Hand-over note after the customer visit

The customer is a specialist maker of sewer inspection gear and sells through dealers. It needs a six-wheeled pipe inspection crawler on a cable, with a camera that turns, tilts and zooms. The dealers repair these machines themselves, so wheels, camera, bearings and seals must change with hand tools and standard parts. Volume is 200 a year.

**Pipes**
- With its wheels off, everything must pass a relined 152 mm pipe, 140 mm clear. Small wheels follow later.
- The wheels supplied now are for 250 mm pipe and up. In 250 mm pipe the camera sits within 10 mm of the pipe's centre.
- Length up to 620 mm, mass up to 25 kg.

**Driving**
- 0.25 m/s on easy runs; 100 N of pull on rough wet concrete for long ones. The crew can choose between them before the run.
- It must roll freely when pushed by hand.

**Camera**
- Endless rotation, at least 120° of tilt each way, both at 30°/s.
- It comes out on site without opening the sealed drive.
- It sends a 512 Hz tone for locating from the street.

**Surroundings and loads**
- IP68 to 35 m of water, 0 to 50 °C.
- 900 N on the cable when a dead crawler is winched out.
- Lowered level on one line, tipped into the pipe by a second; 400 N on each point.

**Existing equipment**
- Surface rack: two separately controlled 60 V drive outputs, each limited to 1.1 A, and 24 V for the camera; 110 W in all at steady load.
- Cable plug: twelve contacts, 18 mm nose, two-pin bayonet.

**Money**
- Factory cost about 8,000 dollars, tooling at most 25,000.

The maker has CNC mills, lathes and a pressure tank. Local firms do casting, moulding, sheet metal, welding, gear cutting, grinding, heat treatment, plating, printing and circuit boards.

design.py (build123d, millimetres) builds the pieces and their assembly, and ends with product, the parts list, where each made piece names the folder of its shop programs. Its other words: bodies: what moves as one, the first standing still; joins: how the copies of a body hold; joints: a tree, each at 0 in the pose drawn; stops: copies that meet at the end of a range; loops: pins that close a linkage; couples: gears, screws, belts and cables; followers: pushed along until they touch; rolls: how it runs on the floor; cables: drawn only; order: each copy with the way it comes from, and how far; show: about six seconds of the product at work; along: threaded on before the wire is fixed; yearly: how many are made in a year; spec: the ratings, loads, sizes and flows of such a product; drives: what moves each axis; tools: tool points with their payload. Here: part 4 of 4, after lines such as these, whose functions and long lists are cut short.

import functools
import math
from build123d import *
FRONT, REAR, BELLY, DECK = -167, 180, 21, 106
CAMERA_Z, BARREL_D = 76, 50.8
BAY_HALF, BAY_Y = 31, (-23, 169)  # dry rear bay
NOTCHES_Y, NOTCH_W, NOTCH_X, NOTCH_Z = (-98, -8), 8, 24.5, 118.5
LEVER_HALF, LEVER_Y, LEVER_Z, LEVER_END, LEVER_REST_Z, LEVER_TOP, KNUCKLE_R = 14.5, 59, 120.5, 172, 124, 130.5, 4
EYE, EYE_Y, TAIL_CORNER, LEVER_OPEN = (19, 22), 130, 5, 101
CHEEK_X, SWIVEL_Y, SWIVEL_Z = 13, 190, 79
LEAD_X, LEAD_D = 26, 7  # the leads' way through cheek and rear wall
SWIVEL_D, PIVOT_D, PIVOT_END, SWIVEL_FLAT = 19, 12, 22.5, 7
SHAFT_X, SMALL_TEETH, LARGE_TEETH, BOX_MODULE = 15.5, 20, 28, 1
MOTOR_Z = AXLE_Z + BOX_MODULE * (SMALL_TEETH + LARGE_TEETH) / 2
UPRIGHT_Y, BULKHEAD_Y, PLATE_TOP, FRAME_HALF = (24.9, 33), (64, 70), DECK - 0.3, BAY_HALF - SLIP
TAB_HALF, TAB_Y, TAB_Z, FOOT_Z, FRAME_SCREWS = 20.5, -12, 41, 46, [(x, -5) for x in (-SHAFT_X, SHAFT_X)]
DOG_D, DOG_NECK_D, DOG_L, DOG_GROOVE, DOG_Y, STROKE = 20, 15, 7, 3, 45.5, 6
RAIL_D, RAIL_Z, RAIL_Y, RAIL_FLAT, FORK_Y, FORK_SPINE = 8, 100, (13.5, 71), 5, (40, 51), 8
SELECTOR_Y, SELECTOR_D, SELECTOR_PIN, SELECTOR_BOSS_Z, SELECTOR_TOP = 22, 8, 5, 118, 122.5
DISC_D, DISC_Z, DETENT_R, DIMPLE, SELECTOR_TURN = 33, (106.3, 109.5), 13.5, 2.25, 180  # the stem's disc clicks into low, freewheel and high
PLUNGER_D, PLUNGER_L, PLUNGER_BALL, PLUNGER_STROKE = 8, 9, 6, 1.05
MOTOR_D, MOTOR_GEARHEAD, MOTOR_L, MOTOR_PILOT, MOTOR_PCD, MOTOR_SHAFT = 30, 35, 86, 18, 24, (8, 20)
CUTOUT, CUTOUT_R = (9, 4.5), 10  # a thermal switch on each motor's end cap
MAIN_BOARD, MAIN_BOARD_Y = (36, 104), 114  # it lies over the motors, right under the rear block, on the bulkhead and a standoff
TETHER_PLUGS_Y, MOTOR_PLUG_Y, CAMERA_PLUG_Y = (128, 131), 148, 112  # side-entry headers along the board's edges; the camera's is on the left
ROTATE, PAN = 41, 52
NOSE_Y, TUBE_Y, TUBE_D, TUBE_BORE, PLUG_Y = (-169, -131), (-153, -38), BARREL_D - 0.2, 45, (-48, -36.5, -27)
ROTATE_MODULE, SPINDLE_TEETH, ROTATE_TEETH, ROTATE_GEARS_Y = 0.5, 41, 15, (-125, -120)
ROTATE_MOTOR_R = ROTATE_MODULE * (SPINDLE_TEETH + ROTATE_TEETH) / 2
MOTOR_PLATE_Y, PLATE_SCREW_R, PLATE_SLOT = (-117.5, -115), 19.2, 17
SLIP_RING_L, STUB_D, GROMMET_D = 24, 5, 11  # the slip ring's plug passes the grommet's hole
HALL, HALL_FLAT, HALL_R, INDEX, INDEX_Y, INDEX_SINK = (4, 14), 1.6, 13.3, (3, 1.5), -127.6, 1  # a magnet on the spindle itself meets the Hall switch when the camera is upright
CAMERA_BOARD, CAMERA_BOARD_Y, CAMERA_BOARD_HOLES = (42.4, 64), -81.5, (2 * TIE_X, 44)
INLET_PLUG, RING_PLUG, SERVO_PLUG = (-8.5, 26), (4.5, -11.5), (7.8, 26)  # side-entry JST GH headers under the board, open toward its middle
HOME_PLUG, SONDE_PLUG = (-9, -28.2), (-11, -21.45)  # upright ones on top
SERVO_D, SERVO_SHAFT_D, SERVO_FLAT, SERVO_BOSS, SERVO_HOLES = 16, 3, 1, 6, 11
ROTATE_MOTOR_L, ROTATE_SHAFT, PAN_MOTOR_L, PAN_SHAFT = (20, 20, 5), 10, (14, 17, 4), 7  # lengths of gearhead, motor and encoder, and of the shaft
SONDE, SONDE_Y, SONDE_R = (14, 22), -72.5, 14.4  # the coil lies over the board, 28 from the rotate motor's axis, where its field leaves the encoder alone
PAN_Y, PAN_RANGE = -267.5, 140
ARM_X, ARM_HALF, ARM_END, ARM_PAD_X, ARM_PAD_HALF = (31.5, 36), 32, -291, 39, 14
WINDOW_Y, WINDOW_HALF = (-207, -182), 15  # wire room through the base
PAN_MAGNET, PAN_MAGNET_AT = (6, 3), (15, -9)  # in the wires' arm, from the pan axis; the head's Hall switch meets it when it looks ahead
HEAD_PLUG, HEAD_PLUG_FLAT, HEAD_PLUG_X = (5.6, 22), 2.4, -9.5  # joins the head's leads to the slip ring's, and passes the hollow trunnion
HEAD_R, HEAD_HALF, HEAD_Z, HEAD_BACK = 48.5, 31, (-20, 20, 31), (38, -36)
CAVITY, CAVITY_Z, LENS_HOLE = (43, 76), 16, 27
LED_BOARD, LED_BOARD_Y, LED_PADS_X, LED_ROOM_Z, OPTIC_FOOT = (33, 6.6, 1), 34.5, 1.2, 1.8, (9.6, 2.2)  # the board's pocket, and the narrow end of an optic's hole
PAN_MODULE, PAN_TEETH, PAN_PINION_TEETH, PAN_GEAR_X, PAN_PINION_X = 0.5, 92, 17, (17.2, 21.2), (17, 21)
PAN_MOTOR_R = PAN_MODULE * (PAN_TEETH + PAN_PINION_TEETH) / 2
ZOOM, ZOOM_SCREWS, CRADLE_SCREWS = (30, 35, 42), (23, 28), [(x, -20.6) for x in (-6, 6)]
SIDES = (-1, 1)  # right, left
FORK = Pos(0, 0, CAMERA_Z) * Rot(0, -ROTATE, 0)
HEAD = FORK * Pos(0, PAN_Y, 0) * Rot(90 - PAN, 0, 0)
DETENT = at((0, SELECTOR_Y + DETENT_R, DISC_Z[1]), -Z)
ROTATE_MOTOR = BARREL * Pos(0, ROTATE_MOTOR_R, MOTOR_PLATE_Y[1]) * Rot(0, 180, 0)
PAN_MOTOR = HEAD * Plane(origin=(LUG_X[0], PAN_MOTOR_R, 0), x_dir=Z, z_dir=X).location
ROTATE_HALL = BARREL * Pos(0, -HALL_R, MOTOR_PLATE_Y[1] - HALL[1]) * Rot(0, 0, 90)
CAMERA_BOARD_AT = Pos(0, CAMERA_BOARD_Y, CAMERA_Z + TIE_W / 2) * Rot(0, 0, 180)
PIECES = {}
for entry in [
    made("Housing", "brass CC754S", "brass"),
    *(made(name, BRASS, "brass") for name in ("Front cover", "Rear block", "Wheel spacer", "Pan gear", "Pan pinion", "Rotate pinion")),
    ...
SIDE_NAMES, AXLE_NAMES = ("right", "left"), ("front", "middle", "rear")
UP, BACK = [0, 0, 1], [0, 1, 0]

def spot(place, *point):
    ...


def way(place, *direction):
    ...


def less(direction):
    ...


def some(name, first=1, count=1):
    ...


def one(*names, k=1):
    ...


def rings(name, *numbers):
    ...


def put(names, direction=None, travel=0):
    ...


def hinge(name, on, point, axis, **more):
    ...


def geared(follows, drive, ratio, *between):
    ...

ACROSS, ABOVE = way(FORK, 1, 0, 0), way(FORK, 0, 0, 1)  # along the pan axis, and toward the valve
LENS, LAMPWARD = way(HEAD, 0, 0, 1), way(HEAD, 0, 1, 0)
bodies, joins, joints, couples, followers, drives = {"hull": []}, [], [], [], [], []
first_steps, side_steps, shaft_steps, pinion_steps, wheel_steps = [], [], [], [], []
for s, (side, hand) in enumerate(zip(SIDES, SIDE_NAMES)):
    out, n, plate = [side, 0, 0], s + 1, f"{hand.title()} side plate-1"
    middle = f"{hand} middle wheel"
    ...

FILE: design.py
bodies |= {
    "selector": one("Gear selector", "Selector O-ring", "Selector circlip"),
    "shift rail": one("Shift rail", "Shift fork", "Shift fork screw"),
    "detent": ["Detent ball-1"],
    "lever": one("Lifting lever", "Lever pin"),
    "swivel": [*one("Swivel", "Connector shell", "Tether connector insert", "Tether O-ring"), *some("Swivel O-ring", 1, 2), *some("Swivel cable sleeve", 1, 2)],
    "rotate": [*one("Spindle", "Spindle circlip", "Spindle O-ring", "Slip ring body", "Camera fork", "Purge valve", "Wire trunnion", "Trunnion cable sleeve", "Gear trunnion", "Pan stop pin"),
               *one("Rotate gear", "Rotate home magnet", "Pan home magnet", "Head connector", "Pan gear", "Pan gear hub", "Pan gear clip"),
               *some("Clutch ring", 1, 2), *some("Spindle screw", 1, 4), *some("Guard screw", 1, 12), *some("Trunnion screw", 1, 4),
               *(copy for name in ("Spindle bearing inner ring", "Guard", "Guard O-ring", "Trunnion O-ring", "Pan bearing inner ring") for copy in some(name, 1, 2))],
    "rotate motor": one("Rotate motor shaft", "Rotate pinion"),
    "pan": [*one("Head shell", "Head cover", "Head O-ring", "Module cradle", "Zoom module", "Pan motor", "Window O-ring", "Window", "Lens plate"),
            "Home switch-2", *some("Pan motor screw", 1, 2), *some("Lamp screw", 1, 6),
            *(copy for name in ("Pan bearing outer ring", "Pan gland", "Pan gland O-ring", "Pan seal", "Cradle screw", "Lamp gasket", "Lamp bezel", "Lamp board", "Lamp wire seal") for copy in some(name, 1, 2)),
            *(copy for name in ("Head cover screw", "Zoom module screw", "Lens plate screw", "Lamp optic", "Optic O-ring") for copy in some(name, 1, 4))],
    "pan motor": one("Pan motor shaft", "Pan pinion"),
}
joins += [
    ["Camera socket-1", "Housing-1", "glue"], ["Lock pin-1", "Lock plate-1", "press"], ["Lever pin-1", "Lifting lever-1", "press"],
    ["Connector shell-1", "Swivel-1", "braze"], ["Tether connector insert-1", "Connector shell-1", "glue"], ["Selector circlip-1", "Gear selector-1", "snap"],
    ["Detent plunger-1", "Rear block-1", "press"], ["Selector stop pin-1", "Rear block-1", "press"],
    ["Camera plug insert-1", "Barrel plug-1", "glue"], ["Sonde coil-1", "Sonde saddle-1", "glue"], ["Head connector-1", "Camera fork-1", "glue"],
    ["Slip ring body-1", "Spindle-1", "glue"], ["Spindle circlip-1", "Spindle-1", "snap"], ["Pan gear clip-1", "Gear trunnion-1", "snap"],
    *(["Slip ring grommet-1", copy, "press"] for copy in one("Motor plate", "Slip ring stub")),
    ["Rotate home magnet-1", "Spindle-1", "glue"], ["Home switch-1", "Motor plate-1", "glue"], ["Pan home magnet-1", "Camera fork-1", "glue"], ["Home switch-2", "Head shell-1", "glue"],
    ["Rotate pinion-1", "Rotate motor shaft-1", "glue"], ["Pan pinion-1", "Pan motor shaft-1", "glue"], ["Pan stop pin-1", "Camera fork-1", "press"],
    ["Trunnion cable sleeve-1", "Wire trunnion-1", "press"], ["Camera key-1", "Barrel nose-1", "press"],
    *(["Clutch ring-1", copy, "press"] for copy in one("Rotate gear", "Spindle")), *(["Clutch ring-2", copy, "press"] for copy in one("Pan gear", "Pan gear hub")),
    *(join for k in (1, 2) for join in (
        [f"Swivel cable sleeve-{k}", "Swivel-1", "press"], [f"Lifting pin-{k}", "Front cover-1", "press"],
        [f"Spindle bearing outer ring-{k}", "Barrel nose-1", "press"], [f"Spindle bearing inner ring-{k}", "Spindle-1", "press"],
        [f"Pan bearing outer ring-{k}", "Head shell-1", "press"], [f"Pan gland-{k}", "Head shell-1", "glue"], [f"Lamp wire seal-{k}", "Head shell-1", "press"], [f"Lamp board-{k}", "Head shell-1", "glue"],
        *([optic, f"Lamp bezel-{k}", "glue"] for optic in some("Lamp optic", 2 * k - 1, 2)))),
]
PAN_AT, PAN_ENDS = spot(FORK, 0, PAN_Y, 0), [PAN - PAN_RANGE, PAN + PAN_RANGE]
joints += [
    hinge("rotate", "hull", (0, FRONT, CAMERA_Z), BACK),
    hinge("rotate motor", "hull", spot(ROTATE_MOTOR, 0, 0, 0), BACK),
    hinge("pan", "rotate", PAN_AT, ACROSS, range=PAN_ENDS),
    hinge("pan motor", "pan", spot(PAN_MOTOR, 0, 0, 0), ACROSS),
    hinge("selector", "hull", (0, SELECTOR_Y, DECK), UP, range=[0, SELECTOR_TURN], holds_by=["Detent ball-1", "Gear selector-1"]),
    {"name": "shift rail", "type": "slide", "on": "hull", "moves": "shift rail", "at": [0, DOG_Y, RAIL_Z], "axis": BACK, "range": [0, STROKE]},
    {"name": "detent", "type": "slide", "on": "hull", "moves": "detent", "at": spot(DETENT, 0, 0, 0), "axis": UP, "range": [0, PLUNGER_STROKE]},
    hinge("lever", "hull", (0, LEVER_Y, LEVER_Z), [1, 0, 0], range=[0, LEVER_OPEN], holds_by="hand"),  # it lies shut by its weight, and the hook of the second line holds it open
    hinge("swivel", "hull", (0, SWIVEL_Y, SWIVEL_Z), [1, 0, 0], range=[-82, 82], holds_by=["Swivel O-ring-1", "Right cheek-1"]),
]
couples += [geared("rotate motor", "rotate", -SPINDLE_TEETH / ROTATE_TEETH, "Rotate pinion-1", "Rotate gear-1"),
            geared("pan motor", "pan", PAN_TEETH / PAN_PINION_TEETH, "Pan pinion-1", "Pan gear-1")]
followers.append({"joint": "detent", "between": ["Detent ball-1", "Gear selector-1"], "toward": -1})
drives += [{"joint": "rotate", "by": one("Rotate motor", "Rotate motor shaft"), "rated": 0.6, "peak": 0.9, "speed": 35},
           {"joint": "pan", "by": one("Pan motor", "Pan motor shaft"), "rated": 0.45, "peak": 0.7, "speed": 35}]

FORWARD, DOWN = less(BACK), less(UP)
GEARBOX_STEPS = [
    put("Motor bulkhead-1"), put(rings("Layshaft bearing", 1, 2), FORWARD, 8),
    *(put(one("Drive motor", "Drive motor shaft", k=k), BACK, 25) for k in (1, 2)), put(some("Drive motor screw", 1, 8), FORWARD, 15), put(some("Motor thermal switch", 1, 2), BACK, 8),
    put(some("Input cluster", 1, 2), FORWARD, 25),
    *shaft_steps,
    {"group": "shafts", "steps": [put("Shift fork-1"), put("@right layshaft", [-1, 0, 0], 25), put("@left layshaft", [1, 0, 0], 25)]}, put("@shafts", FORWARD, 60),
    {"group": "frame", "steps": [put("Gearbox frame-1"), put(rings("Gearbox bearing", 1, 2), BACK, 10), put(some("Bulkhead dowel", 1, 2), BACK, 10)]},
    put("@frame", FORWARD, 60), put(some("Bulkhead screw", 1, 2), BACK, 15), *pinion_steps,
    put("Shift rail-1", FORWARD, 60), put("Shift fork screw-1", UP, 10),
]
BLOCK_STEPS = [
    put("Rear block-1"), put(one("Detent plunger", "Detent ball"), DOWN, 15), put("Selector stop pin-1", DOWN, 10),
    {"group": "stem", "steps": [put("Gear selector-1"), put("Selector O-ring-1", UP, 12)]}, put("@stem", DOWN, 20), put("Selector circlip-1", UP, 8),
]
LEVER_STEPS = [put("Lifting lever-1"), put("Lever pin-1", [1, 0, 0], 50), put("Hinge ear-1", [-1, 0, 0], 20), put("Hinge ear-2", [1, 0, 0], 20)]
SWIVEL_STEPS = [
    put("Swivel-1"), put("Connector shell-1", BACK, 8), put("Tether connector insert-1", BACK, 38), put("Tether O-ring-1", BACK, 20),
    *(step for k, side in enumerate(SIDES, 1) for step in (
        put(f"Swivel cable sleeve-{k}", [side, 0, 0], 20), put(f"Swivel O-ring-{k}", [side, 0, 0], 8),
        {"group": f"cheek {k}", "steps": [put(f"{SIDE_NAMES[k - 1].title()} cheek-1"), put(f"Pivot bush-{k}", [-side, 0, 0], 8)]},
        put(f"@cheek {k}", [side, 0, 0], 12), put(f"Cheek O-ring-{k}", FORWARD, 4))),
]
CRADLE_STEPS = [
    put("Module cradle-1"), put("Zoom module-1", less(LENS), 25), put(some("Zoom module screw", 1, 4), LENS, 10),
    put(one("Pan motor", "Pan motor shaft"), less(ACROSS), 15), put(some("Pan motor screw", 1, 2), ACROSS, 10), put("Pan pinion-1", ACROSS, 8),
]
HEAD_STEPS = [
    put("Head shell-1"), *(step for k, out in enumerate((less(ACROSS), ACROSS), 1) for step in (
        put(rings("Pan bearing", k), out, 12), {"group": f"gland {k}", "steps": [put(f"Pan gland-{k}"), put(f"Pan seal-{k}", out, 5), put(f"Pan gland O-ring-{k}", out, 5)]}, put(f"@gland {k}", out, 6))),
    put(some("Lamp wire seal", 1, 2), LENS, 20), put(some("Lamp board", 1, 2), LENS, 20), put("Home switch-2", less(LENS), 20),
    {"group": "cradle", "steps": CRADLE_STEPS}, put("@cradle", less(LENS), 55), put(some("Cradle screw", 1, 2), less(LENS), 45),
    put("Window O-ring-1", LENS, 6), put("Window-1", LENS, 6), put("Lens plate-1", LENS, 5), put(some("Lens plate screw", 1, 4), LENS, 12),
    put(some("Lamp gasket", 1, 2), LENS, 20), put(some("Lamp bezel", 1, 2), LENS, 20),
    put(some("Optic O-ring", 1, 4), LENS, 10), put(some("Lamp optic", 1, 4), LENS, 10), put(some("Lamp screw", 1, 6), LENS, 15),
]
NOSE_STEPS = [put("Barrel nose-1"), put("Camera key-1", DOWN, 8), put("Spindle seal-1", FORWARD, 8), put(rings("Spindle bearing", 1), BACK, 35), put("Bearing spacer-1", BACK, 30),
              put(rings("Spindle bearing", 2), BACK, 15), put("Barrel O-ring-1", BACK, 25)]
PLATE_STEPS = [put("Motor plate-1"), put(some("Tie rail", 1, 2), BACK, 5), put(some("Tie rail screw", 1, 2), FORWARD, 35), put("Home switch-1", BACK, 18),
               put(one("Rotate motor", "Rotate motor shaft"), BACK, 15), put(some("Camera motor screw", 1, 2), FORWARD, 25), put("Rotate pinion-1", FORWARD, 20)]
PLUG_STEPS = [put("Barrel plug-1"), put("Camera plug insert-1", BACK, 25), put("Barrel O-ring-2", FORWARD, 6), put("Plug O-ring-1", BACK, 12)]


def trunnion_steps(k, name, out):
    return [{"group": name.lower(), "steps": [put(f"{name}-1"), put(f"Trunnion O-ring-{k}", less(out), 24)]}, put(f"@{name.lower()}", out, 28), put(some("Trunnion screw", 2 * k - 1, 2), out, 10)]


CAMERA_STEPS = [
    put("Camera fork-1"), put("Purge valve-1", ABOVE, 15), put("Pan home magnet-1", less(ACROSS), 10),
    {"group": "head", "steps": HEAD_STEPS}, put("@head", FORWARD, 90), put("Pan stop pin-1", ACROSS, 12),
    # The head's back stays open while the pan gear is held on the axis for its trunnion, and the head's plug is passed out through the other one
    {"group": "pan clutch", "steps": [put("Pan gear-1"), put("Clutch ring-2", ACROSS, 6), put("Pan gear hub-1", ACROSS, 6)]},
    {"put": ["@pan clutch"], "path": [[-1.2 * v for v in LAMPWARD], [-75 * v for v in LENS]]},
    *trunnion_steps(2, "Gear trunnion", ACROSS), put("Pan gear clip-1", less(LENS), 55),
    *trunnion_steps(1, "Wire trunnion", less(ACROSS)), put("Trunnion cable sleeve-1", less(ACROSS), 22),
    put("Head O-ring-1", less(ABOVE), 70), put("Head cover-1", less(ABOVE), 70), put(some("Head cover screw", 1, 4), less(LENS), 25),
    put("Spindle O-ring-1", BACK, 6), {"group": "spindle", "steps": [put("Spindle-1"), put("Rotate home magnet-1", ABOVE, 5)]}, put("@spindle", BACK, 6),
    put(some("Spindle screw", 1, 4), BACK, 60), put(one("Slip ring body", "Slip ring stub"), BACK, 28), put("Head connector-1", less(ACROSS), 32),
    *(step for k, out in enumerate((less(ACROSS), ACROSS), 1) for step in (
        put(f"Guard O-ring-{k}", out, 10), put(f"Guard-{k}", out, 15), put(some("Guard screw", 6 * k - 5, 6), out, 20))),
    {"group": "nose", "steps": NOSE_STEPS}, put("@nose", BACK, 55), put("Spindle circlip-1", BACK, 25),
    {"group": "rotate clutch", "steps": [put("Rotate gear-1"), put("Clutch ring-1", FORWARD, 6)]}, put("@rotate clutch", BACK, 12),
    {"group": "motor plate", "steps": PLATE_STEPS}, put("@motor plate", BACK, 25), put(some("Motor plate screw", 1, 4), BACK, 30), put("Slip ring grommet-1", BACK, 8),
    put("Camera board-1", [0, 0.6, 0.8], 30), put(some("Camera board screw", 1, 4), UP, 10),
    {"group": "sonde", "steps": [put("Sonde saddle-1"), put("Sonde coil-1", BACK, 16)]}, put("@sonde", UP, 15), put(some("Saddle screw", 1, 2), UP, 20),
    {"group": "plug", "steps": PLUG_STEPS}, put("@plug", BACK, 30), put(some("Plug screw washer", 1, 2), BACK, 20), put(some("Plug screw", 1, 2), BACK, 30),
    put("Barrel tube-1", BACK, 135), put("Tube screw-1", UP, 12), put("Tube screw-2", DOWN, 12),  # all five leads are plugged into the board before the tube covers it
]
order = [
    put("Housing-1"), *first_steps, put("Camera socket-1", BACK, 15), *side_steps,
    # The tether's cores pass pivots, cheeks and wall with their crimped contacts alone, which then click into their plugs
    {"group": "swivel", "steps": SWIVEL_STEPS}, put("@swivel", BACK, 10), put(some("Cheek screw", 1, 4), BACK, 30),
    # The camera's cable is laid along the floor first; its plug and the tether's hang over the rear wall while the gearbox goes in
    {"group": "gearbox", "steps": GEARBOX_STEPS}, {"put": ["@gearbox"], "path": [[0, 5.5, 0], [0, 0, 80]]}, put(some("Gearbox screw", 1, 2), UP, 80),
    {"put": some("Motor gap filler", 1, 2), "in_place": "poured"},
    put("Board standoff-1", UP, 80), put("Distribution board-1", UP, 10), put(some("Distribution board screw", 1, 3), UP, 10),  # its plugs and fuses are reached with the drive in
    *(put(f"{name}-{k}", [side, 0, 0], 12) for k, side in enumerate(SIDES, 1) for name in ("Test plug washer", "Test plug")),
    put("Bay O-ring-1", UP, 10), {"group": "block", "steps": BLOCK_STEPS}, put("@block", UP, 15),
    put([*some("Tongue screw", 1, 3), *some("Rear block screw", 1, 2), *some("Cover screw", 5, 2)], UP, 30),
    {"group": "lever", "steps": LEVER_STEPS}, put("@lever", UP, 20), put(some("Ear screw", 1, 4), UP, 20),
    {"group": "camera", "steps": CAMERA_STEPS}, put("@camera", FORWARD, 150),
    {"group": "cover", "steps": [put("Front cover-1"), put(some("Lifting pin", 1, 2), [-1, 0, 0], 70)]}, put("@cover", UP, 25), put(some("Cover screw", 1, 4), UP, 25),
    {"group": "lock", "steps": [put("Lock plate-1"), put("Lock pin-1", DOWN, 8)]}, put("@lock", UP, 30), put("Lock screw-1", UP, 20),
    *wheel_steps,
]


def lead(d, colour, *legs):
    """A cable; each leg is a body, its place, and (point, heading) in that place."""
    return {"d": d, "finish": f"{colour} plastic", "through": [[body, spot(place, *p), way(place, *v)] for body, place, *points in legs for p, v in points]}


def on_main_board(side, y, inside=4):
    """A place in line with a contact of a header, that far inside the board's edge."""
    return (side * (MAIN_BOARD[0] / 2 - inside), y, PLATE_TOP + 4.3), (-side, 0, 0)


def in_barrel(d, colour, *points):
    return lead(d, colour, ("hull", Location(), *points))


def under_camera_board(plug, toward):
    """The mouth of a side-entry header, for a lead that comes along y."""
    return (-plug[0], CAMERA_BOARD_Y - plug[1] - 3 * toward, CAMERA_Z + 1), (0, toward, 0)


def into_head(x, u, *points):
    """From the head connector out of the fork's window, under the guard and through the hollow trunnion; x and u keep the leads apart."""
    turn, run = WINDOW_Y[0] + HEAD_PLUG_FLAT, -ARM_PAD_X - 6.5
    return (("rotate", FORK, ((HEAD_PLUG_X - HEAD_PLUG[1], turn - x, u), (-1, 0, 0)), ((run + 8, turn - x, u), (-1, 0, 0)),
             ((run + x, turn - 8, u), FORWARD), ((run + x, PAN_Y + 7, u), FORWARD), ((run + 7, PAN_Y + x, u), (1, 0, 0)), ((-ARM_X[0], PAN_Y + x, u), (1, 0, 0))),
            ("pan", HEAD, *points))


# Electrics. Tether and surface rack are left out. The rack holds the supplies, which make up the tether's drop, two current-limited motor controllers and the stop switch that cuts them.
#   60 V, 0.75 A a side, limited to 1.1 A, which is 3.8 N m at the gearhead and 8.8 at the axles: tether > swivel insert > right tether lead > distribution board (1.25 A fuse, TVS, capacitor)
#     > two wires, one by way of the thermal switch > drive motor. No brakes or encoders. Winched back in low gear at 24 m/min, the most allowed, a motor gives 163 V, and its 200 V TVS stays shut;
#     the rack's brake resistors stay across the motors when the stop switch cuts their supply.
#   24 V, 0.7 A: left tether lead > distribution board (1.5 A fuse, TVS) > camera cable > socket and plug > camera board; RS-485 and video take the same way, each on a balanced pair.
#   12 V, 1 A from the camera board's converter: one DRV8871 bridge each for the rotate motor (0.27 A at most; own cable) and the pan motor (0.2 A; slip ring, head connector);
#     zoom module 0.17 A, sonde 0.06 A, video driver 0.02 A, and the 3.3 V regulator: 0.77 A with both motors stalled.
#   3.3 V, 0.05 A: controller, RS-485 transceiver, both motors' encoders (in the motors' cables) and both home switches (own lead, and slip ring).
#   0.35 A constant: both lamp boards in series, through the slip ring and the head connector.
cables = []
for side, plug_y in zip(SIDES, TETHER_PLUGS_Y):
    cables.append(lead(2.2, "grey", (
        "swivel", Location(), ((side * 1.2, SWIVEL_Y + SWIVEL_FLAT, SWIVEL_Z), FORWARD), ((side * 8.2, SWIVEL_Y, SWIVEL_Z), (side, 0, 0))), (
        "hull", Location(), ((side * (LEAD_X - 7), SWIVEL_Y, SWIVEL_Z), (side, 0, 0)), ((side * LEAD_X, SWIVEL_Y - 7, SWIVEL_Z), FORWARD), ((side * LEAD_X, BAY_Y[1], SWIVEL_Z), FORWARD),
        ((side * LEAD_X, BAY_Y[1] - 7, SWIVEL_Z + 7), UP), ((side * LEAD_X, BAY_Y[1] - 7, DECK + 2), UP), ((side * LEAD_X, BAY_Y[1] - 14, DECK + 9), FORWARD),
        ((side * (LEAD_X + 0.5), plug_y + 8, DECK + 5), (0, -1, -0.2)), on_main_board(side, plug_y, -1), on_main_board(side, plug_y))))
    end_cap, switch_z = BULKHEAD_Y[1] + MOTOR_L, MOTOR_Z - CUTOUT_R
    cables.append(lead(1.2, "red", ("hull", Location(), ((side * (SHAFT_X - 8), end_cap + 4, MOTOR_Z), BACK), ((side * (SHAFT_X - 5), end_cap + 9, MOTOR_Z - 4), (side, 0, -1)),
                                    ((side * (SHAFT_X - 2), end_cap + CUTOUT[1], switch_z + 2), FORWARD))))
    for pole, colour, x, z, start in ((1, "red", SHAFT_X + 6, DECK + 2.4, (SHAFT_X + 4, end_cap + CUTOUT[1], switch_z)), (-1, "black", SHAFT_X + 8, DECK + 4.2, (SHAFT_X + 8, end_cap + 4, MOTOR_Z))):
        pin_y = MOTOR_PLUG_Y + pole * (1.25 if side < 0 else -2.5)
        cables.append(lead(1.2, colour, ("hull", Location(), ((side * start[0], *start[1:]), BACK), ((side * x, end_cap + 8.5, start[2] + 4), UP), ((side * x, end_cap + 8.5, z - 5), UP),
                                         ((side * x, end_cap + 3.5, z), FORWARD), ((side * (SHAFT_X + 7.3), pin_y + 4.7, z), FORWARD), on_main_board(side, pin_y, 0), on_main_board(side, pin_y))))
WALL = -CAVITY[0] / 2 + 1.5  # the leads run this near the head's wall
MOTOR_END, HOME_AT, SONDE_AT = MOTOR_PLATE_Y[1] + sum(ROTATE_MOTOR_L), spot(CAMERA_BOARD_AT, *HOME_PLUG, 7), spot(CAMERA_BOARD_AT, *SONDE_PLUG, 7)
cables += [
    lead(3, "black", ("hull", Location(), (on_main_board(1, CAMERA_PLUG_Y)[0], (1, 0, 0)), (on_main_board(1, CAMERA_PLUG_Y, -0.5)[0], (1, 0, 0)),
                      ((28.3, CAMERA_PLUG_Y + 10.5, DECK + 1), (0, 1, -0.4)), ((28.3, 148, DECK - 3), BACK), ((28.3, 158.3, DECK - 13), DOWN),
                      ((28.3, 158.3, 60), DOWN), ((20, 140, 38), (-0.4, -1, -0.4)), ((0, 85, 28.5), FORWARD), ((0, TAB_Y + 5, 28.5), FORWARD),
                      ((0, TAB_Y - 6, 39.5), UP), ((0, -8, 65), UP), ((0, BAY_Y[0] + 4, CAMERA_Z), FORWARD))),
    in_barrel(3, "black", ((0, PLUG_Y[0], CAMERA_Z), FORWARD), ((-INLET_PLUG[0], PLUG_Y[0] - 20, CAMERA_Z), FORWARD), under_camera_board(INLET_PLUG, -1)),
    in_barrel(3, "grey", ((0, MOTOR_PLATE_Y[1], CAMERA_Z), BACK), ((0, MOTOR_PLATE_Y[1] + 18, CAMERA_Z), BACK), under_camera_board(RING_PLUG, 1)),
    in_barrel(1.6, "grey", ((0.5 - SERVO_D / 2, MOTOR_END - 2.5, CAMERA_Z - ROTATE_MOTOR_R), (-1, 0, 0)), ((-13.5, MOTOR_END - 8.5, CAMERA_Z - 12), (0, -1, 0.5)),
              ((-11, MOTOR_END - 20, CAMERA_Z - 5.5), (0.1, -1, 0.3)), under_camera_board(SERVO_PLUG, -1)),

    *(in_barrel(0.6, colour, ((SONDE[0] / 2, SONDE_Y + 5 - k, CAMERA_Z + SONDE_R), (1, 0, 0)), ((SONDE_AT[0] + k, SONDE_AT[1] - 3, CAMERA_Z + SONDE_R), BACK), ((SONDE_AT[0] + k, *SONDE_AT[1:]), DOWN))
      for k, colour in ((-0.6, "red"), (0.6, "black"))),
    in_barrel(1, "grey", (spot(ROTATE_HALL, 0, 0, HALL[1]), BACK), ((11, SONDE_Y - 20, CAMERA_Z + 17), BACK), ((11, SONDE_Y + 8, CAMERA_Z + 17), BACK),
              ((HOME_AT[0], HOME_AT[1] - 5, CAMERA_Z + 17), BACK), (HOME_AT, DOWN)),
    lead(3, "grey", ("rotate", FORK, ((0, ROTATE_GEARS_Y[1] - SLIP_RING_L, 0), FORWARD), ((0, WINDOW_Y[0] + HEAD_PLUG_FLAT - HEAD_PLUG_X, 0), FORWARD),
                     ((HEAD_PLUG_X, WINDOW_Y[0] + HEAD_PLUG_FLAT, 0), (-1, 0, 0)))),
    lead(1.6, "black", *into_head(0, -1.4, ((WALL - 5, 0, -1), (1, 0, 0)), ((WALL, 0, -7), DOWN), ((WALL, 0, -18), DOWN), ((-ZOOM[0] / 2, 0, -23.5), (1, 0, 0)))),
    lead(1.6, "grey", *into_head(0, 0.4, ((WALL - 4, 1, 0), (1, 0, 0)), ((WALL + 1.5, 7, 0), BACK), ((WALL + 1.5, PAN_MOTOR_R - SERVO_D / 2 + 0.5, 0), BACK))),
    lead(1, "grey", *into_head(-1.4, -0.5, ((WALL - 3, -1.4, 0.5), (1, 0, 0)), ((WALL + 0.5, -5, 0.5), FORWARD), ((WALL, PAN_MAGNET_AT[1], HALL[1] - PAN_MAGNET_AT[0] - 2.5), DOWN))),
    *(lead(0.8, colour, *into_head(0.6 * v, 1.8, ((WALL - 3, 0.6 * v, 1.5), (1, 0, 0)), ((WALL, 6 * v, 6), (0, v, 0.5)), ((WALL + 1, 27 * v, 11), (0.2, v, 0)),
                                   ((-6, LED_BOARD_Y * v, 10.5), (1, 0, 0)), ((-LED_PADS_X, LED_BOARD_Y * v, CAVITY_Z - 0.5), UP), ((-LED_PADS_X, LED_BOARD_Y * v, HEAD_Z[1]), UP)))
      for v, colour in ((1, "red"), (-1, "black"))),
    lead(0.8, "white", ("pan", HEAD, ((LED_PADS_X, LED_BOARD_Y, HEAD_Z[1]), DOWN), ((LED_PADS_X, LED_BOARD_Y, 14), DOWN), ((-5, LED_BOARD_Y - 2, 10), (-1, 0, 0)), ((WALL + 0.5, 22, 14), FORWARD),
                        ((WALL + 0.5, -26, 14), FORWARD), ((-5, 2 - LED_BOARD_Y, 10), (1, 0, 0)), ((LED_PADS_X, -LED_BOARD_Y, 14), UP), ((LED_PADS_X, -LED_BOARD_Y, HEAD_Z[1]), UP))),
]

product = {
    "name": "Six-wheeled sewer pipe inspection crawler",
    "yearly": 200,
    "pieces": PIECES,
    "bodies": bodies,
    "joins": joins,
    "joints": joints,
    "stops": [*({"joint": "pan", "at": end, "between": ["Head shell-1", "Pan stop pin-1"]} for end in PAN_ENDS),
              *({"joint": "selector", "at": end, "between": ["Gear selector-1", "Selector stop pin-1"]} for end in (0, SELECTOR_TURN)),
              *({"joint": "lever", "at": end, "between": ["Lifting lever-1", "Rear block-1"]} for end in (0, LEVER_OPEN))],
    "loops": [{"between": ["shift rail", "selector"], "type": "slot", "at": [0, SELECTOR_Y - STROKE / 2, RAIL_Z + 2], "axis": UP, "along": [1, 0, 0]}],
    "couples": couples,
    "followers": followers,
    "rolls": {"along": FORWARD, "wheels": [[f"{hand} {which} wheel", f"Tyre-{3 * s + a + 1}"] for s, hand in enumerate(SIDE_NAMES) for a, which in enumerate(AXLE_NAMES)]},
    "drives": drives,
    "tools": [{"on": "Window-1", "at": spot(HEAD, 0, 0, HEAD_Z[2]), "payload_kg": 0}],
    "cables": cables,
    "order": order,
    "show": [{"light": True, "move": {"rotate": ROTATE, "pan": PAN}, "seconds": 1.5}, {"move": {"roll": 280}, "seconds": 2},
             {"move": {"pan": PAN - 90}, "seconds": 1.2}, {"move": {"rotate": ROTATE + 360}, "seconds": 3},
             {"move": {"pan": PAN + 90}, "seconds": 1.5}, {"move": {"pan": PAN, "roll": 0}, "seconds": 2}],
    "spec": {"grams": 19000, "volts": 60, "watts": 110, "ip": 68, "depth_m": 35, "use": "outdoor, wet", "celsius": [0, 50],
             "loads": [{"on": "Lifting pin-2", "newtons": 400, "way": UP, "at": [0, NOTCHES_Y[1], NOTCH_Z]},
                       {"on": "Lifting lever-1", "newtons": 400, "way": UP, "at": [0, EYE_Y + EYE[1] / 2, LEVER_TOP]}, {"on": "Connector shell-1", "newtons": 900, "way": BACK}]},
}
